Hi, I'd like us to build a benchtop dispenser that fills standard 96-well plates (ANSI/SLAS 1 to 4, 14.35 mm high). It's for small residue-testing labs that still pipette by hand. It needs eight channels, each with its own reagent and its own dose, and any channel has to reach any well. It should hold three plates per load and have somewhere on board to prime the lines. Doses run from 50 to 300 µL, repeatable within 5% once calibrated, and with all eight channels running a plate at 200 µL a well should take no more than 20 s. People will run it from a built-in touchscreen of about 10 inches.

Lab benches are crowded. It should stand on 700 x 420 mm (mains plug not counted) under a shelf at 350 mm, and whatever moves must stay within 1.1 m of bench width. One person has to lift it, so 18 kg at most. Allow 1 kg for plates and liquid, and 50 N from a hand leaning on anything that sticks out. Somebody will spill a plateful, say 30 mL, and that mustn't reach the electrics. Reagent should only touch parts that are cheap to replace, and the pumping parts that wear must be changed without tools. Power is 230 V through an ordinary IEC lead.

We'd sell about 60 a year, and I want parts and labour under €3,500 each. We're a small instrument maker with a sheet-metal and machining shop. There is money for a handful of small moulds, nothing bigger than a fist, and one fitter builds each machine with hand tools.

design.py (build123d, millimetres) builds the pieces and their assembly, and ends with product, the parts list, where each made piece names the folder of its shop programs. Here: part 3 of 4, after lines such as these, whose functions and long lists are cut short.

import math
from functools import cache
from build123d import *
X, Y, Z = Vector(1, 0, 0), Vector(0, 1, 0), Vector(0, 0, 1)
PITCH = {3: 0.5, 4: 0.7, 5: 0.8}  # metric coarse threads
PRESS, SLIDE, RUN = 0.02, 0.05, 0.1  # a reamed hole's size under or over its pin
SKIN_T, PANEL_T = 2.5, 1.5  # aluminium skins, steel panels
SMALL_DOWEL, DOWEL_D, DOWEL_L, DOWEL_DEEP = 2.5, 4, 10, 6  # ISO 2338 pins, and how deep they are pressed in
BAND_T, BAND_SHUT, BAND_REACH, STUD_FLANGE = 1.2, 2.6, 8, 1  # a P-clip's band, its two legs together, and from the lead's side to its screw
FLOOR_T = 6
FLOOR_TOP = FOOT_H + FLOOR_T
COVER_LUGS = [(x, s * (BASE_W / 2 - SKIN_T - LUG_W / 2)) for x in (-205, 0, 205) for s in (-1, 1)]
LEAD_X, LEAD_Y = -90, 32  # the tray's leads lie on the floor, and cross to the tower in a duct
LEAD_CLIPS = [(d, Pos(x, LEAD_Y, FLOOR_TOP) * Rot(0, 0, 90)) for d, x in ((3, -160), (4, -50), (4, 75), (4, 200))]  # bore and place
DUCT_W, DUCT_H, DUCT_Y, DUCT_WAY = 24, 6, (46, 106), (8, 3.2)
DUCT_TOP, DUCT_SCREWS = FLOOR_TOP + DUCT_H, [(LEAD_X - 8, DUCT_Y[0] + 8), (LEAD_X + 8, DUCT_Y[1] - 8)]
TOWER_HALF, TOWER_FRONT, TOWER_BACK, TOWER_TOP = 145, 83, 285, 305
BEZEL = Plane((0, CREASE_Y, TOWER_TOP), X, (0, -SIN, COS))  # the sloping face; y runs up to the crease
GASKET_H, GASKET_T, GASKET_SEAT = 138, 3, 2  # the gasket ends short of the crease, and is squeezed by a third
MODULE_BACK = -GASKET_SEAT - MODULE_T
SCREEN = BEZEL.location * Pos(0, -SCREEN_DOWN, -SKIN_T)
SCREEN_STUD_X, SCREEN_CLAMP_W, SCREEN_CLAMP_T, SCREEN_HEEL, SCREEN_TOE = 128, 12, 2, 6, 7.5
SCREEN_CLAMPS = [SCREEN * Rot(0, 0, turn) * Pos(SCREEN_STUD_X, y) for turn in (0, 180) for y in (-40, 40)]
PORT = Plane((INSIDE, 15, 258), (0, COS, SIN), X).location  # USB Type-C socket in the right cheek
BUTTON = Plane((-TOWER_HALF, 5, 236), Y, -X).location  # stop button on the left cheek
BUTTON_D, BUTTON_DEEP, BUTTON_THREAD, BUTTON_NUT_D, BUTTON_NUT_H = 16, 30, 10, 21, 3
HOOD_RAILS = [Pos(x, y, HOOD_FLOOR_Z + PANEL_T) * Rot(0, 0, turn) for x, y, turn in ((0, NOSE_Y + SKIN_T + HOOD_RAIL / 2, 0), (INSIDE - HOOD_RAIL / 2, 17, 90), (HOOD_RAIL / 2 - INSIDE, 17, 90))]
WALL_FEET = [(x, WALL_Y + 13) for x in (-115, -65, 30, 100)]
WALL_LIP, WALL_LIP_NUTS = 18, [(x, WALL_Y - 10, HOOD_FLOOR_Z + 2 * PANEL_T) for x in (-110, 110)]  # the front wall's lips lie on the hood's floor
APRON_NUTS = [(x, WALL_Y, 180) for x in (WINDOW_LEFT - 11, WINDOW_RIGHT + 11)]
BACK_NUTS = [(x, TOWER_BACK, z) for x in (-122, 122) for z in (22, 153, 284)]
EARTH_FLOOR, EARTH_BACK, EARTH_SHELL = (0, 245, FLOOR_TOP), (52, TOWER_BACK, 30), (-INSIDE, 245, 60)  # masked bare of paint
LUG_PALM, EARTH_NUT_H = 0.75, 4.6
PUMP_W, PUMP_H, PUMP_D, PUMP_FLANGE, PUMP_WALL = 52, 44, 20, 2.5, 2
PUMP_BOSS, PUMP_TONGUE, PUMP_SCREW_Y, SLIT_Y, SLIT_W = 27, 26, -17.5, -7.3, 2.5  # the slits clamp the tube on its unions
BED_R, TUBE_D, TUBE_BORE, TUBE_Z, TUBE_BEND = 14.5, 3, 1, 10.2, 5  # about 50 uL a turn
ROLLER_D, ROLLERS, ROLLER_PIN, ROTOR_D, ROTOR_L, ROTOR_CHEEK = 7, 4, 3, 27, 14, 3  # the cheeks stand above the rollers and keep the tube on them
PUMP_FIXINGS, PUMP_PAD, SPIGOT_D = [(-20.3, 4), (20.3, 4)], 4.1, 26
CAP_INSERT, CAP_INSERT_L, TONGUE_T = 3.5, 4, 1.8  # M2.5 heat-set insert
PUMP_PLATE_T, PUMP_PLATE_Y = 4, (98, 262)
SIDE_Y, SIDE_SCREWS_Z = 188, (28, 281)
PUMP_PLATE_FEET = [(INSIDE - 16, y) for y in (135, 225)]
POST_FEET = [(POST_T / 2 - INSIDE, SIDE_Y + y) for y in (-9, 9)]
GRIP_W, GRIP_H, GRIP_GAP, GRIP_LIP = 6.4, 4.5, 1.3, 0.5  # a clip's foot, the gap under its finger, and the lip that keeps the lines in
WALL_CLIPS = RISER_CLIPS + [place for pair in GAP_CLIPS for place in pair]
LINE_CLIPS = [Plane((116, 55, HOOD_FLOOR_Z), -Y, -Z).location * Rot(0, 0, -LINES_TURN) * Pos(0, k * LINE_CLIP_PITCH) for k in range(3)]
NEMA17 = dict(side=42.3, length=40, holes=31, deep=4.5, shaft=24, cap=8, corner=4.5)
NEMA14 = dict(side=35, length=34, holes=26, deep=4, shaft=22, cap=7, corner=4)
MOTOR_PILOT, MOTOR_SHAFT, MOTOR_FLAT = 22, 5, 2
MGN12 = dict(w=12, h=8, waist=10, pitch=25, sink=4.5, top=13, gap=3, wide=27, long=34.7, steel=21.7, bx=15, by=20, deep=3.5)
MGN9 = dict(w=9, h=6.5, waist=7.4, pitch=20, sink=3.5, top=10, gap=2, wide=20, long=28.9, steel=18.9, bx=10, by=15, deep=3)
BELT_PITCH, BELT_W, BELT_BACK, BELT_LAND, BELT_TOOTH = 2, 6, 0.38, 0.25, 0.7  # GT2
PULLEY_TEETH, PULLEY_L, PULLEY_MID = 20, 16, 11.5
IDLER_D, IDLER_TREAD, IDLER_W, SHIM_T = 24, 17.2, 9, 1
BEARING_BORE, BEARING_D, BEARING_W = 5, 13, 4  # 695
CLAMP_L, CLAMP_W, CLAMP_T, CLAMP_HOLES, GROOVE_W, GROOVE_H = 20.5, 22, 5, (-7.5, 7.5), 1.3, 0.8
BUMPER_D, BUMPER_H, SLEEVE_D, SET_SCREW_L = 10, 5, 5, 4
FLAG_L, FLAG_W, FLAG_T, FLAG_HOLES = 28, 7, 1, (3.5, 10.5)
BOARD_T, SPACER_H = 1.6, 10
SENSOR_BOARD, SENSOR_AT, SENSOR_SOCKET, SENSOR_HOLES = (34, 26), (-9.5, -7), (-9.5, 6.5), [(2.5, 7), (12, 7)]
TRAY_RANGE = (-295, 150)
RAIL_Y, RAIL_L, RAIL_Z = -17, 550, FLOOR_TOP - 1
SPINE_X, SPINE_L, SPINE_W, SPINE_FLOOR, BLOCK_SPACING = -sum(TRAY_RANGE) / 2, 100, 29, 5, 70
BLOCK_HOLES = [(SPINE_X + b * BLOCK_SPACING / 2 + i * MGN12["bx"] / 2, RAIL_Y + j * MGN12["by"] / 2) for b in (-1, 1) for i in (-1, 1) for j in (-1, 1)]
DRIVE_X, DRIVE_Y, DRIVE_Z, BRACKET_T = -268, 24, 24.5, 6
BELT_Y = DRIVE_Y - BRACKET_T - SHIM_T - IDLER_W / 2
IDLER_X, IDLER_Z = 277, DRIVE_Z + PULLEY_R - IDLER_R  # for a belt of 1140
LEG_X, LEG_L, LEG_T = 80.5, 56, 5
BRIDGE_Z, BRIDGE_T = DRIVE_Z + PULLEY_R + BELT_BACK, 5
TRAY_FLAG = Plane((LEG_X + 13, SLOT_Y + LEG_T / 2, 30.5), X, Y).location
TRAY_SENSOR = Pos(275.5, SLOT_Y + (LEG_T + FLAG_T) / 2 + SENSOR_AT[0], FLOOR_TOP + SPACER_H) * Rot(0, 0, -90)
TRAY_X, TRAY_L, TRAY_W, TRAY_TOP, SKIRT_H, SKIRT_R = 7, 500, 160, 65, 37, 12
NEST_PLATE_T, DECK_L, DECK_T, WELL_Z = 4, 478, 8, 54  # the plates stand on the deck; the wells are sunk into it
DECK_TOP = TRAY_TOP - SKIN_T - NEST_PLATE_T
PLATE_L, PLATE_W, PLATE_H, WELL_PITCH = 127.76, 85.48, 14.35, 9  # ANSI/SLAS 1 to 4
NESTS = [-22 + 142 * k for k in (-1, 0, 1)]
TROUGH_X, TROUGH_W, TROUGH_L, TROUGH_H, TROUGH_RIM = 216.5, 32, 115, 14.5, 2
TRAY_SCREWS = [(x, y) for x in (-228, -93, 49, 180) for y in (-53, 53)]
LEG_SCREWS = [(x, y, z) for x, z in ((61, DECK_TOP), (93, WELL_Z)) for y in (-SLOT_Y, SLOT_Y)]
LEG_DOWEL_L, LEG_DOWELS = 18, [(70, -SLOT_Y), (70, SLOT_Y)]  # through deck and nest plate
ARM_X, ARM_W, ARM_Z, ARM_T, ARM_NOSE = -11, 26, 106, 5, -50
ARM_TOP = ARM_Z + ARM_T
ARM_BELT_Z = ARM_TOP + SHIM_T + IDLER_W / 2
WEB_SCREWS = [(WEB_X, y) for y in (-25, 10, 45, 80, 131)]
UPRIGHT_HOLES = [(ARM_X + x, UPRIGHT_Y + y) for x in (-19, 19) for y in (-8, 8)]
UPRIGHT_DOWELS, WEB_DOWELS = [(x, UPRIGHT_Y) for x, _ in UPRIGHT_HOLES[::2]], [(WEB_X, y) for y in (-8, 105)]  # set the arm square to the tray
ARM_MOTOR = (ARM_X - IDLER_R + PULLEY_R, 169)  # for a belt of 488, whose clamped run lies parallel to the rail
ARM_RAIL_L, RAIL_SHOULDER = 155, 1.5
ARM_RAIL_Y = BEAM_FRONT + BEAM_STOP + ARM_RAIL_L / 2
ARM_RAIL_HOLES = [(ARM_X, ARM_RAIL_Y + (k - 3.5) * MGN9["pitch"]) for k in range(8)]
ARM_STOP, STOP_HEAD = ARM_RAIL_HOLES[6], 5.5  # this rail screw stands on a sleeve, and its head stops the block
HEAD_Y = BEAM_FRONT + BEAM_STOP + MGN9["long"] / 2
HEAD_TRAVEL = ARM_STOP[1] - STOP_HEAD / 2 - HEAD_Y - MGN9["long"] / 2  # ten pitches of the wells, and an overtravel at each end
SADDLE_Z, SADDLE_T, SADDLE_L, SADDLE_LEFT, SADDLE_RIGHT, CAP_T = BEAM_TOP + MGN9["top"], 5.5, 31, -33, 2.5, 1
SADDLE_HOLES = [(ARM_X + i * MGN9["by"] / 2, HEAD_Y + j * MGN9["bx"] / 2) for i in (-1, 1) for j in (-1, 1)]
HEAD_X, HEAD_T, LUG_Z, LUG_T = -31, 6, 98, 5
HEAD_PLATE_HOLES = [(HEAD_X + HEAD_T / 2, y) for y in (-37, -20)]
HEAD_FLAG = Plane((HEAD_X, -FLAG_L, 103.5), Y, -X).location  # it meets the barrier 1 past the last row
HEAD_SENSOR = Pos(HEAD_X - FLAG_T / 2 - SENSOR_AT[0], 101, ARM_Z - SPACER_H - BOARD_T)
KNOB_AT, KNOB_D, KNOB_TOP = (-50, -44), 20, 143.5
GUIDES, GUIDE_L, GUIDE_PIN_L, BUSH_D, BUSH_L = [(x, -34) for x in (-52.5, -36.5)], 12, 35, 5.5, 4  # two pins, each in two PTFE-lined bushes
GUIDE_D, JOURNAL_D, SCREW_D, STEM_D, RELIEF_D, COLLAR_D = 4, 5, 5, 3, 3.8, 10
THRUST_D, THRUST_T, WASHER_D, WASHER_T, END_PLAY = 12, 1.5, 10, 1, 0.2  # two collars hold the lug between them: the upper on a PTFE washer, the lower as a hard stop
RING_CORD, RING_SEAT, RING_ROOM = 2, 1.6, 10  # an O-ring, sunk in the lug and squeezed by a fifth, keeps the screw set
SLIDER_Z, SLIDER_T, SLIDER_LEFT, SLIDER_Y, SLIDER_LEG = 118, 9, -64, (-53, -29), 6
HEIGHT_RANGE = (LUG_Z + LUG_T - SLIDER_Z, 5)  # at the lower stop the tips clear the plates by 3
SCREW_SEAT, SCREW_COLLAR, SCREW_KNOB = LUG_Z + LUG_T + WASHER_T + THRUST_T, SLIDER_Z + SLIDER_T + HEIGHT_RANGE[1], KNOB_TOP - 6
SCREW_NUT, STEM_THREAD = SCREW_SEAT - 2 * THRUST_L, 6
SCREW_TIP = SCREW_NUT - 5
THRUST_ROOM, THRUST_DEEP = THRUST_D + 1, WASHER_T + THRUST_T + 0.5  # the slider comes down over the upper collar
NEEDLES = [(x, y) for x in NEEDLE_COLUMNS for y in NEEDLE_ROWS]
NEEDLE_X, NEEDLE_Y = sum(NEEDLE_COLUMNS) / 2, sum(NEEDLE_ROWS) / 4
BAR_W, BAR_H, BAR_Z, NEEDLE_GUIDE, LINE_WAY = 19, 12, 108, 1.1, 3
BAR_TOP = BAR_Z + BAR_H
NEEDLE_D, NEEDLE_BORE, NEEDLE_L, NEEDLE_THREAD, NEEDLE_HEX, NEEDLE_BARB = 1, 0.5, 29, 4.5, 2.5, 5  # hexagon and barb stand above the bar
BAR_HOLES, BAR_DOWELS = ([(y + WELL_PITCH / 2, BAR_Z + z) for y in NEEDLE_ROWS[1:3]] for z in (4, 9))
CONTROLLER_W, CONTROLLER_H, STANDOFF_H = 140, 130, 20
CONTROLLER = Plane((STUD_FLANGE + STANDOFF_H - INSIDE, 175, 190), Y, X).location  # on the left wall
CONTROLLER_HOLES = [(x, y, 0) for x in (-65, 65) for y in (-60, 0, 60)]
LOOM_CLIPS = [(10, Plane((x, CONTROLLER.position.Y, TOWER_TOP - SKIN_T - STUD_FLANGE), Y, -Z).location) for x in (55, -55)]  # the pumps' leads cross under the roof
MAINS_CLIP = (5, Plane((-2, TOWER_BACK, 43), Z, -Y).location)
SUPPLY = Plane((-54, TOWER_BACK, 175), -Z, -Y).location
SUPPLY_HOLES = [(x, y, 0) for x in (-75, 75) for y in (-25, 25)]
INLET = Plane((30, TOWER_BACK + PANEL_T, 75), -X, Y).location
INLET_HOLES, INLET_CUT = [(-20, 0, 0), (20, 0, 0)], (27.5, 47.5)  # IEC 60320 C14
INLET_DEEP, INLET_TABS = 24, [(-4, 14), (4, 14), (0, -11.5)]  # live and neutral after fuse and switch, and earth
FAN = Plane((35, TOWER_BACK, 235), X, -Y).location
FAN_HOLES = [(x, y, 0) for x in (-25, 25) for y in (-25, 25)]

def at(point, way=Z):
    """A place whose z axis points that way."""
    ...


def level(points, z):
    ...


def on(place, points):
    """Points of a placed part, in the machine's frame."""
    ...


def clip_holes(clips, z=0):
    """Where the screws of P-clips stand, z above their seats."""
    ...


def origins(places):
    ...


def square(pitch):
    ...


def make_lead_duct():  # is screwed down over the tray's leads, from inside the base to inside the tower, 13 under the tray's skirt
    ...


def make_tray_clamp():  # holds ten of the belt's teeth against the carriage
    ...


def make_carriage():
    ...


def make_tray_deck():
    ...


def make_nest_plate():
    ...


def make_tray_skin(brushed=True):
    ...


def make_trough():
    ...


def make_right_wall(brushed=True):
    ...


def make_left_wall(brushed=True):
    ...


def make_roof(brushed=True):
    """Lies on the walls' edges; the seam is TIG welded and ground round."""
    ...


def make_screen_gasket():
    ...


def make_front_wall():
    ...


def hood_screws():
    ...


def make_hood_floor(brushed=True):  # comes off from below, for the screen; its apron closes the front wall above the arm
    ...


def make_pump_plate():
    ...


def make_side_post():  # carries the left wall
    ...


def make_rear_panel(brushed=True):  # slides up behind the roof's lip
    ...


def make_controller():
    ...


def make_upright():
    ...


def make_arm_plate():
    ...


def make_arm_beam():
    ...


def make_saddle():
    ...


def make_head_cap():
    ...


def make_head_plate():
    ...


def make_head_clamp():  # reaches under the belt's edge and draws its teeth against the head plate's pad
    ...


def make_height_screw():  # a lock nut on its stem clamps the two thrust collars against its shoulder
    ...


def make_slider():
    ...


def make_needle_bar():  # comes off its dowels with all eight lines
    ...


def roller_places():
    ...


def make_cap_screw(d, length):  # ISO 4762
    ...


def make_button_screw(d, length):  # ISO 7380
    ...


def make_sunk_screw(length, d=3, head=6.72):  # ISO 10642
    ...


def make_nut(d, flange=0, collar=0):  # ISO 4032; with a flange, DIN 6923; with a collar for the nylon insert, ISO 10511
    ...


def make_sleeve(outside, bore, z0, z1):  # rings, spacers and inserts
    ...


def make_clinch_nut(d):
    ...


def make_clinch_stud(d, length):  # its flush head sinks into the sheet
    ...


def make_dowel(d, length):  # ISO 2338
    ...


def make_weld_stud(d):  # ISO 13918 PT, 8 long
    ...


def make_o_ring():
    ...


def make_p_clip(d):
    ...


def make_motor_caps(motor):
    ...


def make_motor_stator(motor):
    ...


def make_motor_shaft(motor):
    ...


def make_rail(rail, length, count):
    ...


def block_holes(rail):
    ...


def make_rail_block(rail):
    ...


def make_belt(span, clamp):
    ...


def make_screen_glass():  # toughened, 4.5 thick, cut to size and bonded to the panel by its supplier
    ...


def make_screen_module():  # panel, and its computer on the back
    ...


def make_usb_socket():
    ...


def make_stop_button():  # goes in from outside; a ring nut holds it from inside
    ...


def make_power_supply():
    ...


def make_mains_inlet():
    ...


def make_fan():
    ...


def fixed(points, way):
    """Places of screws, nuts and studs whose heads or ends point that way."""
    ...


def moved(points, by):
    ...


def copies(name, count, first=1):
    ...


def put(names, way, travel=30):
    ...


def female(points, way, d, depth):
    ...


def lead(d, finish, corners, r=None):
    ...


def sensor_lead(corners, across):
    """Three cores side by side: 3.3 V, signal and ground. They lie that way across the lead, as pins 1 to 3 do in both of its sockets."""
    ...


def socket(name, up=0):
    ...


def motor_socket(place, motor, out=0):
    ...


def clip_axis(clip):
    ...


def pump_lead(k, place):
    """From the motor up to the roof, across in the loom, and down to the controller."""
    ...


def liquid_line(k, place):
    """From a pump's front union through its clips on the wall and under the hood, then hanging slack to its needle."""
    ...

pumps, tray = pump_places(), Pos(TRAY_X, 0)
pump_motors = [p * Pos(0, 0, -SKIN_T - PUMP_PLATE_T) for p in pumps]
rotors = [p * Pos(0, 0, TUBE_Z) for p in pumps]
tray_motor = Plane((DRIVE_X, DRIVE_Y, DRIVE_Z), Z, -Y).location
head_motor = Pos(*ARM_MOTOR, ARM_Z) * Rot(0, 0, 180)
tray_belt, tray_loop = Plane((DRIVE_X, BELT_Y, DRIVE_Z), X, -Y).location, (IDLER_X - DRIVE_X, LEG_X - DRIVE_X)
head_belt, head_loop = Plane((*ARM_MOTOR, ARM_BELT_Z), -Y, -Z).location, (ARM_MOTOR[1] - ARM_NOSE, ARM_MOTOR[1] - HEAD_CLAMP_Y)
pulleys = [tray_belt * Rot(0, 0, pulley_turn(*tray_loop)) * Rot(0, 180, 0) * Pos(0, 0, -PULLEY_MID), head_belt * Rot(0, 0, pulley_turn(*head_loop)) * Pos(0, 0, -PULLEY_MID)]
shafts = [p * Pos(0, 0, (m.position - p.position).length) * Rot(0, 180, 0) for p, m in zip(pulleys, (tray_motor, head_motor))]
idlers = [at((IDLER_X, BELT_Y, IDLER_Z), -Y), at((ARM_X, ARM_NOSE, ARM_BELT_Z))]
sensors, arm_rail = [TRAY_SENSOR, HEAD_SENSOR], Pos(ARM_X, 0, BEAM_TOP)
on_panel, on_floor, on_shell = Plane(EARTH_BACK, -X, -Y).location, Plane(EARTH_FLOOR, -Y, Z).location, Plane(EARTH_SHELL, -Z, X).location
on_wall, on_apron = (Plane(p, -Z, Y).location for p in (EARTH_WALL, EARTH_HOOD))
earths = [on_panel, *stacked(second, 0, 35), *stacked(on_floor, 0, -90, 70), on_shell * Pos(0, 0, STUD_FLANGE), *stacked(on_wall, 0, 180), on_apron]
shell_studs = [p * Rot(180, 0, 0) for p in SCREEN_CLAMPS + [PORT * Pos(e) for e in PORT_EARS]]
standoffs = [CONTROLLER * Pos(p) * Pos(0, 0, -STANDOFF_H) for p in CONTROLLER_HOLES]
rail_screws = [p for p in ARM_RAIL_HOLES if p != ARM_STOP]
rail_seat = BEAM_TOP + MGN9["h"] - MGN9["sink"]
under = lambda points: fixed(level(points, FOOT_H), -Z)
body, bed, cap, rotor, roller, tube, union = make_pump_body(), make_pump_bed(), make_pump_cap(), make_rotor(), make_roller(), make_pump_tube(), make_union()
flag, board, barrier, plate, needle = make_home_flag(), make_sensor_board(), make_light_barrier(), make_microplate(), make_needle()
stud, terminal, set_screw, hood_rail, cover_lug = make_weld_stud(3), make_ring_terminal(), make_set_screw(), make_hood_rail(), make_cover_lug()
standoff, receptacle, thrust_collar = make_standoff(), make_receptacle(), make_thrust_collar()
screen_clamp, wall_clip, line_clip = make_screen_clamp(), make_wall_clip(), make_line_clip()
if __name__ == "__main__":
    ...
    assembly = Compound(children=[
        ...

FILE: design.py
        *[p * Pos(0, 0, k * (BEARING_W + SHIM_T)) * make_sleeve(7.5, 5.1, -SHIM_T / 2, SHIM_T / 2) for p in idlers for k in (-1, 0, 1)],  # Shim
        *[p * Pos(0, 0, IDLER_W / 2 + SHIM_T) * make_button_screw(5, 16) for p in idlers],  # Axle screw
        tray_belt * make_belt(*tray_loop),  # Tray belt-1
        head_belt * make_belt(*head_loop),  # Head belt-1
        Pos(LEG_X, BELT_Y, BRIDGE_Z) * make_tray_clamp(),  # Tray clamp-1
        *[Pos(LEG_X, BELT_Y + y, BRIDGE_Z + BRIDGE_T) * make_button_screw(3, 10) for y in CLAMP_HOLES],  # Tray clamp screw
        Location() * make_head_clamp(),  # Head clamp-1
        *[HEAD_FLAG * Pos(x, 0, FLAG_T) * make_button_screw(3, 8) for x in FLAG_HOLES],  # Head clamp screw
        *[p * flag for p in (TRAY_FLAG, HEAD_FLAG)],  # Home flag
        *[TRAY_FLAG * Pos(x, 0, FLAG_T) * make_button_screw(3, 6) for x in FLAG_HOLES],  # Flag screw
        *[p * board for p in sensors],  # Sensor board
        *[p * Pos(*SENSOR_AT, BOARD_T) * barrier for p in sensors],  # Light barrier
        *[p * Pos(*h, z) * make_sleeve(6, 3.2, 0, SPACER_H) for p, z in zip(sensors, (-SPACER_H, BOARD_T)) for h in SENSOR_HOLES],  # Spacer
        *[p * make_button_screw(3, 16) for p in fixed(on(TRAY_SENSOR, level(SENSOR_HOLES, BOARD_T)), Z) + fixed(on(HEAD_SENSOR, SENSOR_HOLES), -Z)],  # Sensor screw
        *[p * make_p_clip(d) for d, p in LEAD_CLIPS[:1]],  # Motor lead clip
        *[p * make_p_clip(d) for d, p in LEAD_CLIPS[1:]],  # Sensor lead clip
        *[p * make_button_screw(4, 8) for p in fixed(clip_holes(LEAD_CLIPS, BAND_SHUT), Z)],  # Clip screw
        Location() * make_lead_duct(),  # Lead duct-1
        *[p * make_button_screw(3, 10) for p in fixed(level(DUCT_SCREWS, DUCT_TOP), Z)],  # Duct screw

        Location() * make_carriage(),  # Carriage-1
        *[p * make_cap_screw(3, 8) for p in fixed(level(BLOCK_HOLES, RAIL_Z + MGN12["top"] + SPINE_FLOOR), Z)],  # Block screw
        *[tray * Pos(x, y, DECK_TOP + NEST_PLATE_T - 0.5 - LEG_DOWEL_L) * make_dowel(SMALL_DOWEL, LEG_DOWEL_L) for x, y in LEG_DOWELS],  # Leg dowel
        tray * make_tray_deck(),  # Tray deck-1
        *[tray * Pos(p) * make_sunk_screw(16) for p in LEG_SCREWS[:2]],  # Long leg screw
        *[tray * Pos(p) * make_sunk_screw(12) for p in LEG_SCREWS[2:]],  # Leg screw
        tray * make_nest_plate(),  # Nest plate-1
        tray * make_tray_skin(),  # Tray skin-1
        *[tray * Pos(x, y, TRAY_TOP) * make_sunk_screw(12) for x, y in TRAY_SCREWS],  # Tray screw
        tray * Pos(TROUGH_X, 0, WELL_Z) * make_trough(),  # Trough-1
        *[tray * Pos(x, 0, DECK_TOP) * plate for x in NESTS],  # Microplate

        Location() * make_upright(),  # Upright-1
        *[p * make_dowel(DOWEL_D, DOWEL_L) for p in fixed(level(UPRIGHT_DOWELS, FLOOR_TOP + DOWEL_DEEP), -Z) + fixed(level(UPRIGHT_DOWELS, ARM_Z - DOWEL_DEEP), Z)],  # Upright dowel
        *[p * make_button_screw(4, 16) for p in under(UPRIGHT_HOLES + POST_FEET)],  # Post screw
        Location() * make_arm_plate(),  # Arm plate-1
        *[p * make_cap_screw(4, 12) for p in fixed(level(UPRIGHT_HOLES, ARM_TOP), Z)],  # Arm screw
        Location() * make_arm_beam(),  # Arm beam-1
        *[p * make_dowel(SMALL_DOWEL, DOWEL_L) for p in fixed(level(WEB_DOWELS, ARM_TOP + DOWEL_DEEP), -Z)],  # Web dowel
        *[p * make_sunk_screw(10) for p in fixed(level(WEB_SCREWS, ARM_Z), -Z)],  # Web screw
        arm_rail * Pos(0, ARM_RAIL_Y) * Rot(0, 0, 90) * make_rail(MGN9, ARM_RAIL_L, len(ARM_RAIL_HOLES)),  # Head rail-1
        *[p * make_cap_screw(3, 8) for p in fixed(level(rail_screws, rail_seat), Z)],  # Head rail screw
        Pos(*ARM_STOP, rail_seat + BUMPER_H) * make_cap_screw(3, 12),  # Stop screw-1
        arm_rail * Pos(0, HEAD_Y) * Rot(0, 0, 90) * make_rail_block(MGN9),  # Head block-1
        head_motor * make_motor_caps(NEMA14),  # Head motor caps-1
        head_motor * make_motor_stator(NEMA14),  # Head motor stator-1
        shafts[1] * make_motor_shaft(NEMA14),  # Head motor shaft-1

        *[head_motor * Pos(p) * Pos(0, 0, ARM_T) * make_cap_screw(3, 8) for p in square(NEMA14["holes"])],  # Head motor screw
        Location() * make_saddle(),  # Saddle-1
        *[p * make_sunk_screw(8) for p in fixed(level(SADDLE_HOLES, SADDLE_Z + SADDLE_T), Z)],  # Saddle screw
        Location() * make_head_plate(),  # Head plate-1
        *[p * make_sunk_screw(10) for p in fixed(level(HEAD_PLATE_HOLES, SADDLE_Z + SADDLE_T), Z)],  # Head plate screw
        Location() * make_head_cap(),  # Head cap-1
        *[Pos(x, y, LUG_Z) * make_dowel(GUIDE_D, GUIDE_PIN_L) for x, y in GUIDES],  # Guide pin
        Pos(*KNOB_AT) * make_height_screw(),  # Height screw-1
        *[p * thrust_collar for p in (at((*KNOB_AT, SCREW_SEAT), -Z), at((*KNOB_AT, SCREW_NUT)))],  # Thrust collar
        Pos(*KNOB_AT, LUG_Z + LUG_T) * make_sleeve(WASHER_D, 5.3, 0, WASHER_T),  # Thrust washer-1
        Pos(*KNOB_AT, LUG_Z - END_PLAY + RING_SEAT / 2) * make_o_ring(),  # Friction ring-1
        at((*KNOB_AT, SCREW_NUT), -Z) * make_nut(3, collar=4),  # Collar nut-1
        Location() * make_slider(),  # Slider-1
        *[Pos(x, y, SLIDER_Z + z) * make_sleeve(BUSH_D + PRESS, GUIDE_D + 0.04, 0, BUSH_L) for z in (0, GUIDE_L - BUSH_L) for x, y in GUIDES],  # Guide bush
        *[p * make_dowel(SMALL_DOWEL, DOWEL_L) for p in fixed([(SLIDER_LEFT + DOWEL_L / 2, y, z) for y, z in BAR_DOWELS], -X)],  # Bar dowel
        Location() * make_needle_bar(),  # Needle bar-1
        *[p * make_button_screw(3, 25) for p in fixed([(SLIDER_LEFT - BAR_W, y, z) for y, z in BAR_HOLES], -X)],  # Bar screw
        *[Pos(x, y, BAR_TOP) * needle for x, y in NEEDLES],  # Needle

        Location() * make_front_wall(),  # Front wall-1
        *[p * make_button_screw(3, 6) for p in fixed(level(WALL_FEET, FLOOR_TOP + PANEL_T), Z)],  # Wall screw
        *[p * standoff for p in standoffs],  # Standoff
        CONTROLLER * make_controller(),  # Controller-1
        *[CONTROLLER * Pos(p) * Pos(0, 0, BOARD_T) * make_button_screw(3, 6) for p in CONTROLLER_HOLES],  # Board screw
        Location() * make_side_post(),  # Side post-1
        Location() * make_right_wall(),  # Right wall-1
        Location() * make_left_wall(),  # Left wall-1
        Location() * make_roof(),  # Roof-1
        *[p * hood_rail for p in HOOD_RAILS],  # Hood rail
        Location() * make_hood_floor(),  # Hood floor-1
        *[p * make_button_screw(3, 6) for p in fixed(hood_screws(), -Z) + fixed(moved(APRON_NUTS, -Y * PANEL_T), -Y)],  # Hood screw
        *[p * line_clip for p in LINE_CLIPS],  # Line clip
        *[p * wall_clip for p in WALL_CLIPS],  # Wall clip
        *[p * Pos(0, 0, GRIP_H) * make_button_screw(3, 8) for p in LINE_CLIPS + WALL_CLIPS],  # Line clip screw
        *[p * make_clinch_nut(3) for p in fixed(moved(origins(LINE_CLIPS), Z * PANEL_T), Z)],  # Clip nut
        *[p * stud for p in shell_studs + [p * Pos(0, 0, -STUD_FLANGE) for p in standoffs]],  # Shell stud
        *[p * Pos(0, 0, SCREEN_CLAMP_T if k < len(SCREEN_CLAMPS) else PANEL_T) * make_nut(3, 8) for k, p in enumerate(shell_studs)],  # Flange nut
        *[p * make_weld_stud(4) for p in fixed(clip_holes(LOOM_CLIPS, -STUD_FLANGE), -Z)],  # Loom stud
        *[p * make_p_clip(d) for d, p in LOOM_CLIPS],  # Loom clip
        *[p * make_nut(4) for p in fixed(clip_holes(LOOM_CLIPS, BAND_SHUT), -Z)],  # Loom nut
        *[at((TOWER_HALF, SIDE_Y, z), X) * make_sunk_screw(6) for z in SIDE_SCREWS_Z],  # Right side screw
        *[at((-TOWER_HALF, SIDE_Y, z), -X) * make_sunk_screw(10) for z in SIDE_SCREWS_Z],  # Left side screw
        SCREEN * Pos(0, 0, -GASKET_T) * make_screen_gasket(),  # Screen gasket-1
        SCREEN * make_screen_glass(),  # Screen glass-1
        SCREEN * make_screen_module(),  # Screen module-1
        *[p * screen_clamp for p in SCREEN_CLAMPS],  # Screen clamp
        PORT * make_usb_socket(),  # USB socket-1
        BUTTON * make_stop_button(),  # Stop button-1
        BUTTON * Pos(0, 0, -SKIN_T - BUTTON_NUT_H) * make_sleeve(BUTTON_NUT_D, BUTTON_D, 0, BUTTON_NUT_H),  # Button nut-1
        Location() * make_pump_plate(),  # Pump plate-1
        *[p * make_clinch_nut(4) for p in fixed(level(PUMP_PLATE_FEET, FLOOR_TOP + PUMP_PLATE_T), Z)],  # Plate nut
        *[p * make_button_screw(4, 12) for p in under(PUMP_PLATE_FEET)],  # Plate screw
        *[m * Pos(p) * Pos(0, 0, PUMP_PLATE_T) * make_sunk_screw(8) for m in pump_motors for p in square(NEMA17["holes"])],  # Pump motor screw

        *[p * body for p in pumps],  # Pump body
        *[p * Pos(0, PUMP_SCREW_Y, PUMP_D) * make_sleeve(CAP_INSERT, 2.5, -CAP_INSERT_L, 0) for p in pumps],  # Cap insert
        *[p * Pos(*h, PUMP_PAD) * make_button_screw(3, 10) for p in pumps for h in PUMP_FIXINGS],  # Pump screw
        *[p * rotor for p in rotors],  # Rotor
        *[p * at((0, MOTOR_FLAT + SET_SCREW_L, 0), Y) * set_screw for p in rotors],  # Rotor set screw
        *[p * r * roller for p in rotors for r in roller_places()],  # Roller
        *[p * r * Pos(0, 0, -ROTOR_L / 2) * make_dowel(ROLLER_PIN, ROTOR_L) for p in rotors for r in roller_places()],  # Roller pin
        *[p * tube for p in rotors],  # Pump tube
        *[p * at((s * PUMP_W / 2, SLIT_Y, 0), X * s) * union for p in rotors for s in (-1, 1)],  # Union
        *[p * bed for p in pumps],  # Pump bed
        *[p * cap for p in pumps],  # Pump cap
        *[p * Pos(0, PUMP_SCREW_Y, PUMP_D + TONGUE_T) * make_sunk_screw(6, 2.5, 5.6) for p in pumps],  # Pump cap screw

        Location() * make_rear_panel(),  # Rear panel-1
        *[p * make_clinch_nut(3) for p in fixed(moved(BACK_NUTS, -Y * SKIN_T), -Y) + fixed(moved(APRON_NUTS, Y * PANEL_T), Y) + fixed(WALL_LIP_NUTS, Z)],  # Panel nut
        *[p * make_button_screw(3, 6) for p in fixed(moved(BACK_NUTS, Y * PANEL_T), Y)],  # Panel screw
        SUPPLY * make_power_supply(),  # Power supply-1
        *[p * make_button_screw(4, 5) for p in fixed(moved(on(SUPPLY, SUPPLY_HOLES), Y * PANEL_T), Y)],  # Supply screw
        INLET * make_mains_inlet(),  # Mains inlet-1
        *[INLET * Pos(p) * Pos(0, 0, 3) * make_sunk_screw(8) for p in INLET_HOLES],  # Inlet screw
        *[p * make_nut(3) for p in fixed(moved(on(INLET, INLET_HOLES), -Y * PANEL_T), -Y)],  # Inlet nut
        *[INLET * Pos(x, y, -INLET_DEEP) * receptacle for x, y in INLET_TABS],  # Inlet receptacle
        MAINS_CLIP[1] * make_p_clip(MAINS_CLIP[0]),  # Mains clip-1
        at(*clip_holes([MAINS_CLIP], -PANEL_T), Y) * make_button_screw(4, 12),  # Mains clip screw-1
        at(*clip_holes([MAINS_CLIP], BAND_SHUT), -Y) * make_nut(4, collar=5),  # Mains clip nut-1
        FAN * make_fan(),  # Fan-1
        *[p * make_button_screw(4, 12) for p in fixed(moved(on(FAN, FAN_HOLES), Y * PANEL_T), Y)],  # Fan screw
        *[FAN * Pos(p) * Pos(0, 0, 4) * Rot(0, 0, 45 * math.copysign(1, p[0] * p[1]) + 30) * make_nut(4, collar=5) for p in FAN_HOLES],  # Fan nut
        *[p * terminal for p in earths],  # Earth terminal
        at(Vector(EARTH_BACK) + Y * PANEL_T, Y) * make_button_screw(4, 16),  # Panel earth screw-1
        at(Vector(EARTH_FLOOR) - Z * FLOOR_T, -Z) * make_button_screw(4, 16),  # Floor earth screw-1
        on_shell * make_weld_stud(4),  # Earth stud-1
        *[p * Pos(0, 0, -PANEL_T) * make_clinch_stud(4, 10) for p in (on_wall, on_apron)],  # Wall stud
        *[earths[k] * Pos(0, 0, LUG_PALM) * make_nut(4, 10) for k in (0, 2, 5, 6, 8, 9)],  # Earth nut
    ])

    def made(material, finish):
        return {"material": material, "finish": finish}

    def unit(name, material, finish, grams, **more):
        return {"bought": name, "material": material, "finish": finish, "grams": grams, **more}

    ALLOY, SHEET, STEEL, WHITE, BLACK, ANODISED = "aluminium 6061-T6", "aluminium 5052-H32", "steel DC01", "white paint", "#2a2b2d plastic", "black anodised"
    own = {
        "Base cover": made(SHEET, WHITE), "Base wall": made(SHEET, WHITE), "Base back": made(SHEET, WHITE), "Cover lug": made(ALLOY, WHITE),
        "Floor plate": made(ALLOY, "aluminium"), "Motor bracket": made(ALLOY, "aluminium"), "Idler post": made(ALLOY, "aluminium"),
        "Idler": made(ALLOY, ANODISED), "Tray clamp": made(ALLOY, "aluminium"), "Head clamp": made(ALLOY, "aluminium"), "Bumper": made("rubber NBR", "black rubber"),
        "Home flag": made("stainless steel 304", "stainless steel"), "Sensor board": made("FR4", "#2f9e44 plastic"), "Controller": made("FR4", "#2f9e44 plastic"),
        "Carriage": made(ALLOY, ANODISED), "Tray deck": made(ALLOY, ANODISED), "Nest plate": made(ALLOY, WHITE),
        "Tray skin": made(SHEET, WHITE), "Trough": made("PP", "white plastic"),
        "Right wall": made(SHEET, WHITE), "Left wall": made(SHEET, WHITE), "Roof": made(SHEET, WHITE), "Front wall": made(STEEL, WHITE), "Hood floor": made(STEEL, WHITE),
        "Rear panel": made(STEEL, WHITE), "Pump plate": made(SHEET, "aluminium"), "Side post": made(ALLOY, "aluminium"), "Hood rail": made(ALLOY, WHITE),
        "Upright": made(ALLOY, "aluminium"), "Arm plate": made(ALLOY, ANODISED), "Arm beam": made(ALLOY, ANODISED),
        "Saddle": made(ALLOY, "aluminium"), "Head cap": made("acrylic", "#4caf50 plastic"), "Head plate": made(ALLOY, "aluminium"), "Slider": made(ALLOY, "aluminium"),
        "Height screw": made("stainless steel 303", "stainless steel"), "Needle bar": made(ALLOY, "aluminium"),
        "Pump body": made("PBT-GF30", BLACK), "Pump bed": made("PBT-GF30", BLACK), "Pump cap": made("PBT-GF30", BLACK),
        "Screen gasket": made("foam", "black rubber"), "Rotor": made(ALLOY, "aluminium"), "Screen clamp": made(ALLOY, "aluminium"),
        "Thrust collar": made("stainless steel 303", "stainless steel"), **{name: made("acetal (POM)", "white plastic") for name in ("Roller", "Lead duct", "Line clip", "Wall clip")},
    }
    own["Height screw"]["threads"] = [{"male": True, "d": d, "pitch": PITCH[d], "from": [0, 0, low], "to": [0, 0, high]}
                                      for d, low, high in ((SCREW_D, SCREW_SEAT, SCREW_COLLAR - 2), (STEM_D, SCREW_TIP, SCREW_TIP + STEM_THREAD))]
    own["Slider"]["threads"] = female([(*KNOB_AT, SLIDER_Z + THRUST_DEEP)], Z, SCREW_D, SLIDER_T - THRUST_DEEP)
    # Set screws, axle screws, the collar nut and the screws of motors, rails, stops, clamps, tray and head go in with medium threadlocker.
    standard = {
        "ISO4762 M3x8": ["Tray rail screw", "Head rail screw", "Block screw", "Head motor screw"], "ISO4762 M3x12": ["Stop screw"], "ISO4762 M4x12": ["Arm screw"],
        "ISO7380 M3x6": ["Flag screw", "Wall screw", "Board screw", "Panel screw", "Hood screw"], "ISO7380 M3x8": ["Head clamp screw", "Line clip screw"],
        "ISO7380 M3x10": ["Tensioner screw", "Bumper screw", "Tray clamp screw", "Pump screw", "Duct screw"], "ISO7380 M3x12": ["Bracket screw", "Cover screw"], "ISO7380 M3x16": ["Sensor screw"], "ISO7380 M3x25": ["Bar screw"],
        "ISO7380 M4x5": ["Supply screw"], "ISO7380 M4x8": ["Clip screw"], "ISO7380 M4x12": ["Plate screw", "Fan screw", "Mains clip screw"],
        "ISO7380 M4x16": ["Post screw", "Panel earth screw", "Floor earth screw"], "ISO7380 M5x16": ["Axle screw"],
        "ISO10642 M2.5x6": ["Pump cap screw"], "ISO10642 M3x6": ["Right side screw"], "ISO10642 M3x8": ["Saddle screw", "Pump motor screw", "Inlet screw"],
        "ISO10642 M3x10": ["Tray motor screw", "Web screw", "Head plate screw", "Left side screw"], "ISO10642 M3x12": ["Leg screw", "Tray screw"], "ISO10642 M3x16": ["Long leg screw"],
        "ISO4026 M3x4": ["Pulley set screw", "Rotor set screw"], "ISO4032 M3": ["Inlet nut"], "ISO4032 M4": ["Loom nut"], "ISO10511 M4": ["Fan nut", "Mains clip nut"], "ISO10511 M3": ["Collar nut"],
        "ISO2338 2.5x10": ["Web dowel", "Bar dowel"], "ISO2338 2.5x18": ["Leg dowel"], "ISO2338 3x14": ["Roller pin"], "ISO2338 4x10": ["Upright dowel"], "ISO2338 4x35": ["Guide pin"],
        "ORING 5x2": ["Friction ring"], "CLINCH M3": ["Panel nut", "Clip nut"], "CLINCH M4": ["Plate nut"], "STUD M4x10": ["Wall stud"], "INSERT M2.5x4": ["Cap insert"],
        "BEARING 695": ["Bearing inner ring", "Bearing outer ring"], "FOOT 20x3": ["Foot"],
    }
    motor17, motor14 = "NEMA stepper motor 17, 42 x 40, D shaft 5, 0.42 N m, 1.7 A", "NEMA stepper motor 14, 35 x 34, D shaft 5, 0.18 N m, 0.8 A"
    rail12, rail9 = "profile rail and carriage miniature 12, standard, stainless, 550 long, 2.84 kN", "profile rail and carriage miniature 9, standard, 155 long, 1.86 kN"
    screen = "touchscreen module 10.1 inch, 1024 x 600, 235 x 143, with cover glass and computer, serial link, 5 V 5 W"
    button = "emergency-stop button for a 16 mm hole, latching, two positively opening contacts, with seal and ring nut"
    stud_thread = lambda d: [{"male": True, "d": d, "pitch": PITCH[d], "from": [0, 0, STUD_FLANGE], "to": [0, 0, 8]}]
    units = {
        "Motor caps": unit(motor17, "die-cast aluminium", "aluminium", 54, threads=female(square(NEMA17["holes"]), -Z, 3, NEMA17["deep"])),
        "Motor stator": unit(motor17, "laminated steel", "black paint", 222), "Motor shaft": unit(motor17, "stainless steel 303", "ground steel", 4),
        "Head motor caps": unit(motor14, "die-cast aluminium", "aluminium", 33, threads=female(square(NEMA14["holes"]), -Z, 3, NEMA14["deep"])),
        "Head motor stator": unit(motor14, "laminated steel", "black paint", 125), "Head motor shaft": unit(motor14, "stainless steel 303", "ground steel", 4),
        "Tray rail": unit(rail12, "stainless steel 420", "ground steel", 358), "Tray block": unit(rail12, "stainless steel 420", "ground steel", 34, threads=female(block_holes(MGN12), -Z, 3, MGN12["deep"])),
        "Head rail": unit(rail9, "bearing steel", "blackened steel", 61), "Head block": unit(rail9, "bearing steel", "blackened steel", 16, threads=female(block_holes(MGN9), -Z, 3, MGN9["deep"])),
        "Pulley": unit("timing pulley GT2, 20 teeth, 6 mm belt, bore 5", "aluminium 6061", "aluminium", 6, threads=female([(0, 2.5, 3.5)], Y, 3, 5.5)),
        "Tray belt": unit("timing belt round-tooth 2 mm, 6 wide, endless, 1140 long, 570 teeth", "rubber", "black rubber", 8, flexible=True),
        "Head belt": unit("timing belt round-tooth 2 mm, 6 wide, polyurethane, endless, 488 long, 244 teeth", "TPU", "#d9dbdd plastic", 3.5, flexible=True),
        "Shim": unit("bearing shim ring 5 x 7.5 x 1", "stainless steel 304", "stainless steel", 0.2),
        "Spacer": unit("aluminium round spacer M3 x 10, plain, outside 6", "aluminium", "aluminium", 0.5),
        "Stop sleeve": unit("steel round spacer M3 x 5, plain, outside 5", "steel", "blackened steel", 0.45),
        **{f"{name} clip": unit(f"nylon P-clip {d} mm, 10 wide, M4, black", "pa6", "black plastic", 0.35 + d / 20, flexible=True)
           for name, d in (("Motor lead", 3), ("Sensor lead", 4), ("Mains", 5), ("Loom", 10))},
        "Guide bush": unit("wrapped composite bush 4 x 5.5 x 4", "mild steel strip with sintered bronze and PTFE lining", "tin-plated steel", 0.34),
        "Thrust washer": unit("ptfe washer M5, 5.3 x 10 x 1", "ptfe", "white plastic", 0.12),
        "Needle": unit("dispensing needle 1 x 0.5, 29 long, M3 hub, barb for a bore of 0.8", "stainless steel 316", "stainless steel", 0.75,
                       threads=[{"male": True, "d": 3, "pitch": PITCH[3], "from": [0, 0, 0], "to": [0, 0, -NEEDLE_THREAD]}]),
        "Standoff": unit("hexagon standoff M3 x 20, female-female, 5.5 across flats, brass", "brass", "brass", 3.52, threads=female([(0, 0, 0)], Z, 3, STANDOFF_H / 2) + female([(0, 0, STANDOFF_H)], -Z, 3, STANDOFF_H / 2)),
        "Light barrier": unit("slotted light barrier ITR9608-F, 5 mm gap", "pc", "black plastic", 0.8),
        "Microplate": unit("96-well microplate, ANSI/SLAS", "PS", "white plastic", 45, prop=True),
        "Shell stud": unit("weld stud M3 x 8, ISO 13918 PT, aluminium AlMg3", "aluminium", "aluminium", 0.2, threads=stud_thread(3)),
        **dict.fromkeys(("Earth stud", "Loom stud"), unit("weld stud M4 x 8, ISO 13918 PT, aluminium AlMg3", "aluminium", "aluminium", 0.3, threads=stud_thread(4))),
        "Earth nut": unit("serrated flange nut M4, class 8, zinc plated", "steel, class 8", "zinc steel", 1.46, threads=female([(0, 0, 0)], Z, 4, EARTH_NUT_H)),
        "Flange nut": unit("flange nut M3, DIN 6923", "steel", "zinc steel", 0.7, threads=female([(0, 0, 0)], Z, 3, 4)),
        "Screen glass": unit(screen, "glass", "#10328c plastic", 295), "Screen module": unit(screen, "steel", "zinc steel", 380),
        "USB socket": unit("USB Type-C panel socket with lead, 5 V", "pbt", "white plastic", 6),
        "Stop button": unit(button, "pa6", "red plastic", 18, threads=[{"male": True, "d": BUTTON_D, "pitch": 1, "from": [0, 0, -BUTTON_THREAD], "to": [0, 0, 0]}]),
        "Button nut": unit(button, "pa6", "black plastic", 2, threads=[{"male": False, "d": BUTTON_D, "pitch": 1, "from": [0, 0, 0], "to": [0, 0, BUTTON_NUT_H]}]),
        "Pump tube": unit("silicone pump tube 1 x 3, 77 long, wall within 0.05", "silicone", "clear", 0.6, flexible=True, tube=TUBE_D),
        "Union": unit("barbed union for tubes of 0.8 to 1 mm bore", "stainless steel 316", "stainless steel", 0.12),
        "Power supply": unit("enclosed power supply 24 V 200 W, 8.8 A, 215 x 115 x 30, with terminal cover", "aluminium", "aluminium", 660, threads=female(SUPPLY_HOLES, Z, 4, 4)),
        "Mains inlet": unit("IEC appliance inlet with switch and fuse, C14, 10 A, screwed", "pa6", "black plastic", 30),
        "Inlet receptacle": unit("fully insulated push-on receptacle for a tab of 4.8 x 0.8, 1.5 mm2", "brass in pa6", "red plastic", 0.9),
        "Fan": unit("axial fan 60 x 60 x 25, 24 V 2 W, 38 m3/h", "pbt, glass-filled", "black plastic", 60),
        "Earth terminal": unit("uninsulated earth lug for an M4 stud, 1.5 mm2, long barrel", "copper", "tin", 0.7),
    }
    pieces = {name: {"folder": name.lower().replace(" ", "_"), **words} for name, words in own.items()} | {name: {"bought": size} for size, names in standard.items() for name in names} | units
    for name in ("Tray screw", "Right side screw", "Left side screw", "Hood screw", "Line clip screw"):
        pieces[name]["finish"] = WHITE
    for name in ("Axle screw", "Head clamp screw", "Bar screw", "Panel earth screw", "Floor earth screw"):
        pieces[name]["finish"] = "zinc steel"

    eight = range(1, len(pumps) + 1)
    motor = lambda k: [f"Motor caps-{k}", f"Motor stator-{k}", f"Motor shaft-{k}"]
    rollers = lambda name, k: copies(name, ROLLERS, ROLLERS * (k - 1) + 1)
    rings = lambda k: [f"Bearing inner ring-{k}", f"Bearing outer ring-{k}"]

    def idler_steps(k, way):
        """An idler with its two bearings, then shims and axle, on the piece that it turns on."""
        return [put(f"Shim-{3 * k - 2}", way),
                {"group": f"idler {k}", "steps": [{"put": [f"Idler-{k}"]}, put(rings(2 * k - 1), -way), put(f"Shim-{3 * k - 1}", way), put(rings(2 * k), way)]},
                put(f"@idler {k}", way), put(f"Shim-{3 * k}", way), put(f"Axle screw-{k}", way)]

    def rotor_steps(k):
        return [{"group": f"rotor {k}", "steps": [{"put": [f"Rotor-{k}"]}, *[put(name, (Y + Z).rotate(Axis.X, 90 * i).normalized(), 15) for i, name in enumerate(rollers("Roller", k))], put(rollers("Roller pin", k), X, 20)]},
                put(f"@rotor {k}", X), put(f"Rotor set screw-{k}", Z, 12)]

    flat_way = [(p * Pos(0, 1, 0)).position - p.position for p in pulleys]
    normal = BEZEL.z_dir
    terminal_at = lambda k, out=0, up=0: (SUPPLY * Pos(98 + out, 9.5 * (k - 4), 20 + up)).position  # three of plus, three of minus, earth, neutral, live
    tab = lambda k, out=0: (INLET * Pos(*INLET_TABS[k], -INLET_DEEP - 9.5 - out)).position
    lug = lambda k, out=0: (earths[k] * Pos(16 + out, 0, 2.15)).position
    screen_plug = lambda x, out=0: (SCREEN * Pos(x, 55 + out, MODULE_BACK - 4.5)).position
    barrier_plug = lambda k, out=0: (sensors[k] * Pos(*SENSOR_SOCKET, BOARD_T + out)).position
    clipped = lambda d: FLOOR_TOP + BAND_T + d / 2
    mains_clip = clip_axis(MAINS_CLIP)
    leaving = lambda dx: [(LEAD_X + dx, y, FLOOR_TOP + DUCT_WAY[1] / 2) for y in (LEAD_Y, DUCT_Y[1] + 12)]
    passages = [on(rotors[0], [(s * (PUMP_W / 2 + 2.5), SLIT_Y, 0) for s in (1, -1)]), [(*NEEDLES[0], z) for z in (BAR_TOP, BAR_TOP - NEEDLE_L + 0.5)]]  # of the first of eight like channels
    over = lambda pair, half: {"tray": NEEDLE_X - TRAY_X - NESTS[0] + (5 - 2 * pair) * WELL_PITCH, "head": (4 * half - 2) * WELL_PITCH - NEEDLE_Y}  # a block of two columns by four rows

    product = {
        "name": "Eight-channel microplate dispenser",
        "yearly": 60,
        "pieces": pieces,
        "bodies": {
            "frame": ["Floor plate-1"],
            "tray": ["Carriage-1", *copies("Tray block", 2), *copies("Block screw", 8), "Tray clamp-1", *copies("Tray clamp screw", 2), "Home flag-1", *copies("Flag screw", 2), *copies("Leg dowel", 2),
                     "Tray deck-1", *copies("Long leg screw", 2), *copies("Leg screw", 2), "Nest plate-1", "Tray skin-1", *copies("Tray screw", 8), "Trough-1", *copies("Microplate", 3)],
            "tray motor": ["Motor shaft-9", "Pulley-1", "Pulley set screw-1"],
            "tray idler": ["Idler-1", *copies("Bearing outer ring", 2)],
            "head": ["Saddle-1", "Head block-1", *copies("Saddle screw", 4), "Head plate-1", *copies("Head plate screw", 2), "Head cap-1", *copies("Guide pin", 2), "Head clamp-1", *copies("Head clamp screw", 2), "Home flag-2",
                     "Thrust washer-1"],
            "head motor": ["Head motor shaft-1", "Pulley-2", "Pulley set screw-2"],
            "head idler": ["Idler-2", *copies("Bearing outer ring", 2, 3)],
            "knob": ["Height screw-1", *copies("Thrust collar", 2), "Friction ring-1", "Collar nut-1"],
            "slider": ["Slider-1", *copies("Guide bush", 4), *copies("Bar dowel", 2), "Needle bar-1", *copies("Bar screw", 2), *copies("Needle", 8)],
            **{f"rotor {k}": [f"Rotor-{k}", f"Motor shaft-{k}", f"Rotor set screw-{k}", *rollers("Roller", k), *rollers("Roller pin", k)] for k in eight},  # each roller also turns on its pin
        },
        "joins": [
            *[[name, "Floor plate-1", "glue"] for name in copies("Foot", 6)],
            *[[f"Cap insert-{k}", f"Pump body-{k}", "press"] for k in eight],  # knurled and melted in
            *[[f"Bearing outer ring-{k}", f"Idler-{(k + 1) // 2}", "press"] for k in range(1, 5)],
            *[[f"Light barrier-{k}", f"Sensor board-{k}", "solder"] for k in (1, 2)],
            *[[name, f"{piece}-1", "press"] for kind, count, piece in (("Leg dowel", 2, "Carriage"), ("Upright dowel", 4, "Upright"), ("Web dowel", 2, "Arm beam"), ("Guide pin", 2, "Head plate"),
                                                                       ("Bar dowel", 2, "Slider"), ("Guide bush", 4, "Slider")) for name in copies(kind, count)],
            *[[name, "Tray deck-1", "rests"] for name in ["Trough-1", *copies("Microplate", 3)]],
            ["Head cap-1", "Saddle-1", "glue"], ["Screen gasket-1", "Roof-1", "glue"], ["Screen module-1", "Screen gasket-1", "glue"],  # by transfer tape; the cap peels off over its screws
            ["Base cover-1", "Base wall-1", "weld"], ["Base back-1", "Base wall-1", "weld"], ["Base cover-1", "Base back-1", "weld"],  # TIG, ground flush
            *[[name, "Base back-1" if y > 0 else "Base wall-1", "weld"] for name, (_, y) in zip(copies("Cover lug", 6), COVER_LUGS)],
            ["Right wall-1", "Left wall-1", "weld"], ["Roof-1", "Right wall-1", "weld"], ["Roof-1", "Left wall-1", "weld"],  # TIG, ground flush
            *[[name, "Right wall-1" if k < 2 else "Left wall-1", "weld"] for k, name in enumerate(copies("Hood rail", 3))],
            ["Wall stud-1", "Front wall-1", "press"], ["Wall stud-2", "Hood floor-1", "press"],  # flush-head studs that clinch themselves
            ["Earth stud-1", "Left wall-1", "weld"],  # stud welded
            *[[name, "Roof-1", "weld"] for name in copies("Shell stud", 4) + copies("Loom stud", 2)],
            *[[name, "Right wall-1" if k < 2 else "Left wall-1", "weld"] for k, name in enumerate(copies("Shell stud", 8, 5))],
            *[[name, "Left wall-1" if k < 3 else "Right wall-1", "press"] for k, name in enumerate(copies("Panel nut", 6))],  # these nuts clinch themselves
            *[[name, "Front wall-1", "press"] for name in copies("Panel nut", 4, 7)],
            *[[name, "Hood floor-1", "press"] for name in copies("Clip nut", 3)],
            *[[name, "Pump plate-1", "press"] for name in copies("Plate nut", 2)],
            *[[f"Pump bed-{k}", f"Pump body-{k}", "snap"] for k in eight],
            *[[name, "Mains inlet-1", "press"] for name in copies("Inlet receptacle", 3)],  # pushed onto its tabs
            *[[name, f"Rotor-{k}", "press"] for k in eight for name in rollers("Roller pin", k)],
            *[[name, f"Pump tube-{k}", "press"] for k in eight for name in copies("Union", 2, 2 * k - 1)],  # barbed
        ],
        "joints": [
            {"name": "tray", "type": "slide", "on": "frame", "moves": "tray", "at": [SPINE_X, RAIL_Y, RAIL_Z + MGN12["top"]], "axis": list(X), "range": list(TRAY_RANGE)},
            {"name": "tray motor", "type": "hinge", "on": "frame", "moves": "tray motor", "at": [DRIVE_X, DRIVE_Y, DRIVE_Z], "axis": list(Y)},
            {"name": "tray idler", "type": "hinge", "on": "frame", "moves": "tray idler", "at": [IDLER_X, BELT_Y, IDLER_Z], "axis": list(Y)},
            {"name": "head", "type": "slide", "on": "frame", "moves": "head", "at": [ARM_X, HEAD_Y, SADDLE_Z], "axis": list(Y), "range": [0, HEAD_TRAVEL]},
            {"name": "head motor", "type": "hinge", "on": "frame", "moves": "head motor", "at": [*ARM_MOTOR, ARM_Z], "axis": list(-Z)},
            {"name": "head idler", "type": "hinge", "on": "frame", "moves": "head idler", "at": [ARM_X, ARM_NOSE, ARM_BELT_Z], "axis": list(-Z)},
            {"name": "knob", "type": "hinge", "on": "head", "moves": "knob", "at": [*KNOB_AT, LUG_Z], "axis": list(-Z), "range": [360 * h / PITCH[5] for h in HEIGHT_RANGE],
             "holds_by": ["Friction ring-1", "Head plate-1"]},
            {"name": "height", "type": "slide", "on": "head", "moves": "slider", "at": [*GUIDES[0], SLIDER_Z], "axis": list(Z), "range": list(HEIGHT_RANGE)},
            *[{"name": f"pump {k}", "type": "hinge", "on": "frame", "moves": f"rotor {k}", "at": list(p.position), "axis": list(X)} for k, p in zip(eight, pump_motors)],
        ],
        "stops": [
            {"joint": "tray", "at": TRAY_RANGE[0], "between": ["Tray block-1", "Bumper-1"]}, {"joint": "tray", "at": TRAY_RANGE[1], "between": ["Tray block-2", "Bumper-2"]},
            {"joint": "head", "at": 0, "between": ["Head block-1", "Arm beam-1"]}, {"joint": "head", "at": HEAD_TRAVEL, "between": ["Head block-1", "Stop screw-1"]},
            {"joint": "height", "at": HEIGHT_RANGE[0], "between": ["Slider-1", "Head plate-1"]}, {"joint": "height", "at": HEIGHT_RANGE[1], "between": ["Slider-1", "Height screw-1"]},
        ],
        "couples": [
            *[{"follows": f"{axis} motor", "drive": axis, "ratio": 360 / (PULLEY_TEETH * BELT_PITCH), "between": [f"Pulley-{k}", f"{axis.title()} clamp-1"], "belt": f"{axis.title()} belt-1"} for k, axis in ((1, "tray"), (2, "head"))],
            *[{"follows": f"{axis} idler", "drive": f"{axis} motor", "between": [f"Idler-{k}", f"Pulley-{k}"], "belt": f"{axis.title()} belt-1"} for k, axis in ((1, "tray"), (2, "head"))],
            {"follows": "height", "drive": "knob", "ratio": PITCH[5] / 360, "between": ["Slider-1", "Height screw-1"]},
        ],
        # Running torque is half the holding torque; the tray's force is its belt's working pull.
        # A turn of a pump is 50 uL; at 300 rpm it leaves the needle at 1.3 m/s, as a jet that doesn't drip.
        "drives": [
            {"joint": "tray", "by": ["Motor caps-9", "Motor shaft-9"], "rated": 26, "peak": 60, "speed": 250, "brake": False},
            {"joint": "head", "by": ["Head motor caps-1", "Head motor shaft-1"], "rated": 14, "peak": 26, "speed": 150, "brake": False},
            *[{"joint": f"pump {k}", "by": [f"Motor caps-{k}", f"Motor shaft-{k}"], "rated": 0.21, "peak": 0.42, "speed": 1800, "brake": False} for k in eight],
        ],
        "tools": [{"on": "Tray deck-1", "at": [TRAY_X + NESTS[1], 0, DECK_TOP], "payload_kg": 1}, {"on": "Needle bar-1", "at": [NEEDLE_X, NEEDLE_Y, BAR_TOP - NEEDLE_L], "payload_kg": 0.05}],
        "carries": [{"on": ["Tray deck-1"], "newtons": 10}],

        # Rails: mains 230 V 1 A through the inlet's T 4 A fuse and two-pole switch, which cuts every drive; earth to the rear panel, the supply, the floor plate, the shell,
        #   the front wall and the hood's floor. The mains leads keep to the right of the supply's terminals, in a clip; the 24 V leads go off to the left.
        #   24 V 8.8 A from the supply, its minus linked to earth, to the controller's terminal; from there through two relays in series, each held in by a contact of the stop button
        #   (its lead's plug fits no other socket), and through a T 4 A fuse to each row of five drivers,
        #   through 0.25 A to the fan, and through 1 A to 5 V 2 A (step-down converter) and 3.3 V 0.1 A (regulator).
        # Pumps 1 to 8 and tray (1.8 A peak a phase) and head (0.8 A): one TMC2226 (2.8 A peak) and one four-core lead each. Each driver has its own enable and fault line,
        #   and halves its current at rest; an idle pump is switched off. The screen's stop command ends the run and takes all ten enables away;
        #   so does a loss of the 24 V behind the stop button's relays, which the controller reads.
        # Home sensors: 3.3 V, a three-core lead each to an input. Screen: 5 V and serial link in one lead, whose plug fits no motor's socket. USB socket: to the screen. Fan: 24 V 0.08 A.
        # Liquid: eight silicone lines 1.6 x 0.8, all outside the case, from the pumps' front unions to the needles' barbs; the user's bottle lines go on the rear unions
        #   The lines are pushed onto the barbs with the needle bar in the hand; the bar goes onto its dowels with them, and they are then slid into their clips.
        "cables": [
            *[pump_lead(k, p) for k, p in enumerate(pump_motors)],
            lead(3, "black rubber", [motor_socket(tray_motor, NEMA17), motor_socket(tray_motor, NEMA17, 11), (-226, 48, clipped(3)), (-200, LEAD_Y, clipped(3)), (-140, LEAD_Y, clipped(3)), *leaving(-1.8),
                                     socket("tray", 30), socket("tray")], 9.5),
            lead(3, "black rubber", [motor_socket(head_motor, NEMA14), motor_socket(head_motor, NEMA14, 16), (-50, 204, 90), socket("head", 35), socket("head")]),
            *sensor_lead([barrier_plug(0, 2), barrier_plug(0, 14), (284, 31, 27), (254, 31, 27), (238, LEAD_Y, clipped(4)), (-65, LEAD_Y, clipped(4)), *leaving(1.8), socket("tray home", 25), socket("tray home", 2)], Z - X - Y),
            *sensor_lead([barrier_plug(1, 2), barrier_plug(1, 16), (-60, 112, 120), socket("head home", 35), socket("head home", 2)], X + Y + Z),
            lead(4, "grey rubber", [screen_plug(20), screen_plug(20, 28), (10, 118, 255), socket("screen", 55), socket("screen")]),
            lead(3, "black rubber", [(PORT * Pos(0, 0, -15)).position, (PORT * Pos(0, 0, -27)).position, *on(SCREEN, [(x, 24, MODULE_BACK - 4.5) for x in (115, 99)])]),
            lead(3, "black rubber", [*on(BUTTON, [(0, 0, -BUTTON_DEEP), (0, 0, -BUTTON_DEEP - 23)]), socket("stop", 28), socket("stop")]),
            *[lead(1.4, colour, [(FAN * Pos(0, -29, 12 + dy)).position, (FAN * Pos(0, -42 + dy, 12 + dy)).position, (35 + dy, 245, 193 + dy), socket("fan", 30) + Z * dy, socket("fan") + Z * dy])
              for colour, dy in (("red rubber", -1.25), ("black rubber", 1.25))],
            *[lead(2.6, colour, [terminal_at(k), terminal_at(k, 25), (terminal_at(k).X, socket("supply").Y, 52), socket("supply", terminal_at(k).X - socket("supply").X) + Z * dz, socket("supply") + Z * dz])
              for k, colour, dz in ((0, "red rubber", -2), (3, "black rubber", 2))],
            *[lead(2.4, colour, [tab(k), tab(k, 22), (tab(k).X, tab(k, 22).Y, mains_clip.Z + dz), (tab(k).X, mains_clip.Y, mains_clip.Z + dz), (terminal_at(end).X, mains_clip.Y, mains_clip.Z + dz),
                                 terminal_at(end, 16), terminal_at(end)], 7.5) for k, end, colour, dz in ((1, 7, "blue rubber", -1.25), (0, 8, "brown rubber", 1.25))],
            lead(2.4, "green rubber", [tab(2), tab(2, 17), (12, 238, 30), lug(0, 24), lug(0)]),
            lead(2.4, "green rubber", [lug(1), lug(1, 50), terminal_at(6, 35), terminal_at(6)]),
            lead(1.5, "green rubber", [terminal_at(5, 0, 2.5), terminal_at(5, 16, 2.5), terminal_at(6, 16, 2.5), terminal_at(6, 0, 2.5)], 4.6),
            lead(2.4, "green rubber", [lug(2), lug(2, 12), (29, 205, 12), lug(3, 24), lug(3)]),
            lead(2.4, "green rubber", [lug(4), lug(6, 32), lug(6)]),
            lead(2.4, "green rubber", [lug(5), lug(5, 6), (40, 228, 22), (50, 125, 22), lug(7, 20), lug(7)]),
            lead(2.4, "green rubber", [lug(8), lug(8, 20), (50, 110, 125), (-10, 110, 152), lug(9, 18), lug(9)]),
            *[liquid_line(k, p) for k, p in enumerate(pumps)],
        ],
        "order": [
            {"put": ["Floor plate-1"]}, put(copies("Foot", 6), -Z),
            put("Tray rail-1", Z), put(copies("Tray rail screw", 22), Z), put("Tray block-1", X, 270), put("Tray block-2", X, 200),
            put(copies("Stop sleeve", 2), Z), put(copies("Bumper", 2), Z), put(copies("Bumper screw", 2), Z),
            {"group": "tray drive", "steps": [{"put": ["Motor bracket-1"]}, put(motor(9), Y), put(copies("Tray motor screw", 4), -Y), put("Pulley-1", -Y), put("Pulley set screw-1", flat_way[0], 12)]},
            {"group": "tensioner", "steps": [{"put": ["Idler post-1"]}, *idler_steps(1, -Y)]},
            put("@tray drive", Z, 60), put(copies("Bracket screw", 2), -Z), put("@tensioner", Z, 60),
            {"put": ["Tray belt-1"], "in_place": "threaded"}, put(copies("Tensioner screw", 2), Z),  # both belts are endless and are slipped over their wheels
            {"group": "tray sensor", "steps": [{"put": ["Sensor board-1"]}, put("Light barrier-1", Z)]},
            put(copies("Spacer", 2), Z), put("@tray sensor", Z), put(copies("Sensor screw", 2), Z),
            put(["Motor lead clip-1", *copies("Sensor lead clip", 3), "Lead duct-1"], Z), put(copies("Clip screw", 4) + copies("Duct screw", 2), Z),
            {"put": ["Tray clamp-1"], "path": [[0, 0, -3], [0, 25, 0]]},
            {"group": "carriage", "steps": [{"put": ["Carriage-1"]}, put(copies("Leg dowel", 2), Z), put("Home flag-1", Y), put(copies("Flag screw", 2), Y)]},
            put("@carriage", Z, 40), put(copies("Block screw", 8), Z), put(copies("Tray clamp screw", 2), Z),
            {"group": "cover", "steps": [{"put": ["Base wall-1"]}, put("Base back-1", Y), put(copies("Cover lug", 6), -Z), put("Base cover-1", Z)]},
            put("@cover", Z, 60), put(copies("Cover screw", 6), -Z),
            put("Tray deck-1", Z), put(copies("Long leg screw", 2) + copies("Leg screw", 2), Z), put("Nest plate-1", Z), put("Tray skin-1", Z, 45), put(copies("Tray screw", 8), Z),
            {"group": "front wall", "steps": [{"put": ["Front wall-1"]}, put("Wall stud-1", -Y), put(copies("Panel nut", 2, 7), Y, 10), put(copies("Panel nut", 2, 9), Z, 10)]},
            put("@front wall", Z, 70), put(copies("Wall screw", 4), Z),
            {"group": "upright", "steps": [{"put": ["Upright-1"]}, put(copies("Upright dowel", 2), -Z), put(copies("Upright dowel", 2, 3), Z)]},
            put("@upright", Z), put("Side post-1", Z), put(copies("Post screw", 6), -Z),
            {"group": "arm", "steps": [
                {"put": ["Arm plate-1"]}, put(["Head motor caps-1", "Head motor stator-1", "Head motor shaft-1"], -Z), put(copies("Head motor screw", 4), Z),
                put("Pulley-2", Z), put("Pulley set screw-2", flat_way[1], 12), *idler_steps(2, Z), put("Head clamp-1", Z, 20), {"put": ["Head belt-1"], "in_place": "threaded"},
                {"group": "beam", "steps": [{"put": ["Arm beam-1"]}, put(copies("Web dowel", 2), -Z)]},
                put("@beam", Z), put(copies("Web screw", 5), -Z), put("Head rail-1", Z), put(copies("Head rail screw", 7), Z), put("Head block-1", Y, 170), put("Stop sleeve-3", Z), put("Stop screw-1", Z),
                {"group": "head sensor", "steps": [{"put": ["Sensor board-2"]}, put("Light barrier-2", Z)]},
                put(copies("Spacer", 2, 3), -Z), put("@head sensor", -Z), put(copies("Sensor screw", 2, 3), -Z),
                put("Saddle-1", Z), put(copies("Saddle screw", 4), Z),
                {"group": "slider", "steps": [{"put": ["Slider-1"]}, put(copies("Guide bush", 2), -Z, 15), put(copies("Guide bush", 2, 3), Z, 10), put(copies("Bar dowel", 2), -X)]},
                {"group": "head plate", "steps": [{"put": ["Head plate-1"]}, put(copies("Guide pin", 2), Z, 45), put("Thrust washer-1", Z, 10), put("Thrust collar-1", Z, 10),
                                                  put("@slider", Z, 45), put("Height screw-1", Z, 50), *[put(name, -Z, 15) for name in ("Friction ring-1", "Thrust collar-2", "Collar nut-1")]]},
                put("@head plate", -X), put(copies("Head plate screw", 2), Z), put("Head cap-1", Z), put("Home flag-2", -X), put(copies("Head clamp screw", 2), -X),
                {"group": "needles", "steps": [{"put": ["Needle bar-1"]}, put(copies("Needle", 8), Z, 35)]},
                put("@needles", -X), put(copies("Bar screw", 2), -X)]},
            put("@arm", Z, 150), put(copies("Arm screw", 4), Z),
            put("Floor earth screw-1", -Z), *[put(name, Z) for name in (*copies("Earth terminal", 3, 4), "Earth nut-3")],
            *[put(name, Y, 15) for name in (*copies("Earth terminal", 2, 8), "Earth nut-5")],
            {"group": "pump plate", "steps": [{"put": ["Pump plate-1"]}, put(copies("Plate nut", 2), Z, 10), *[put(motor(k), -X) for k in eight], put(copies("Pump motor screw", 32), X)]},
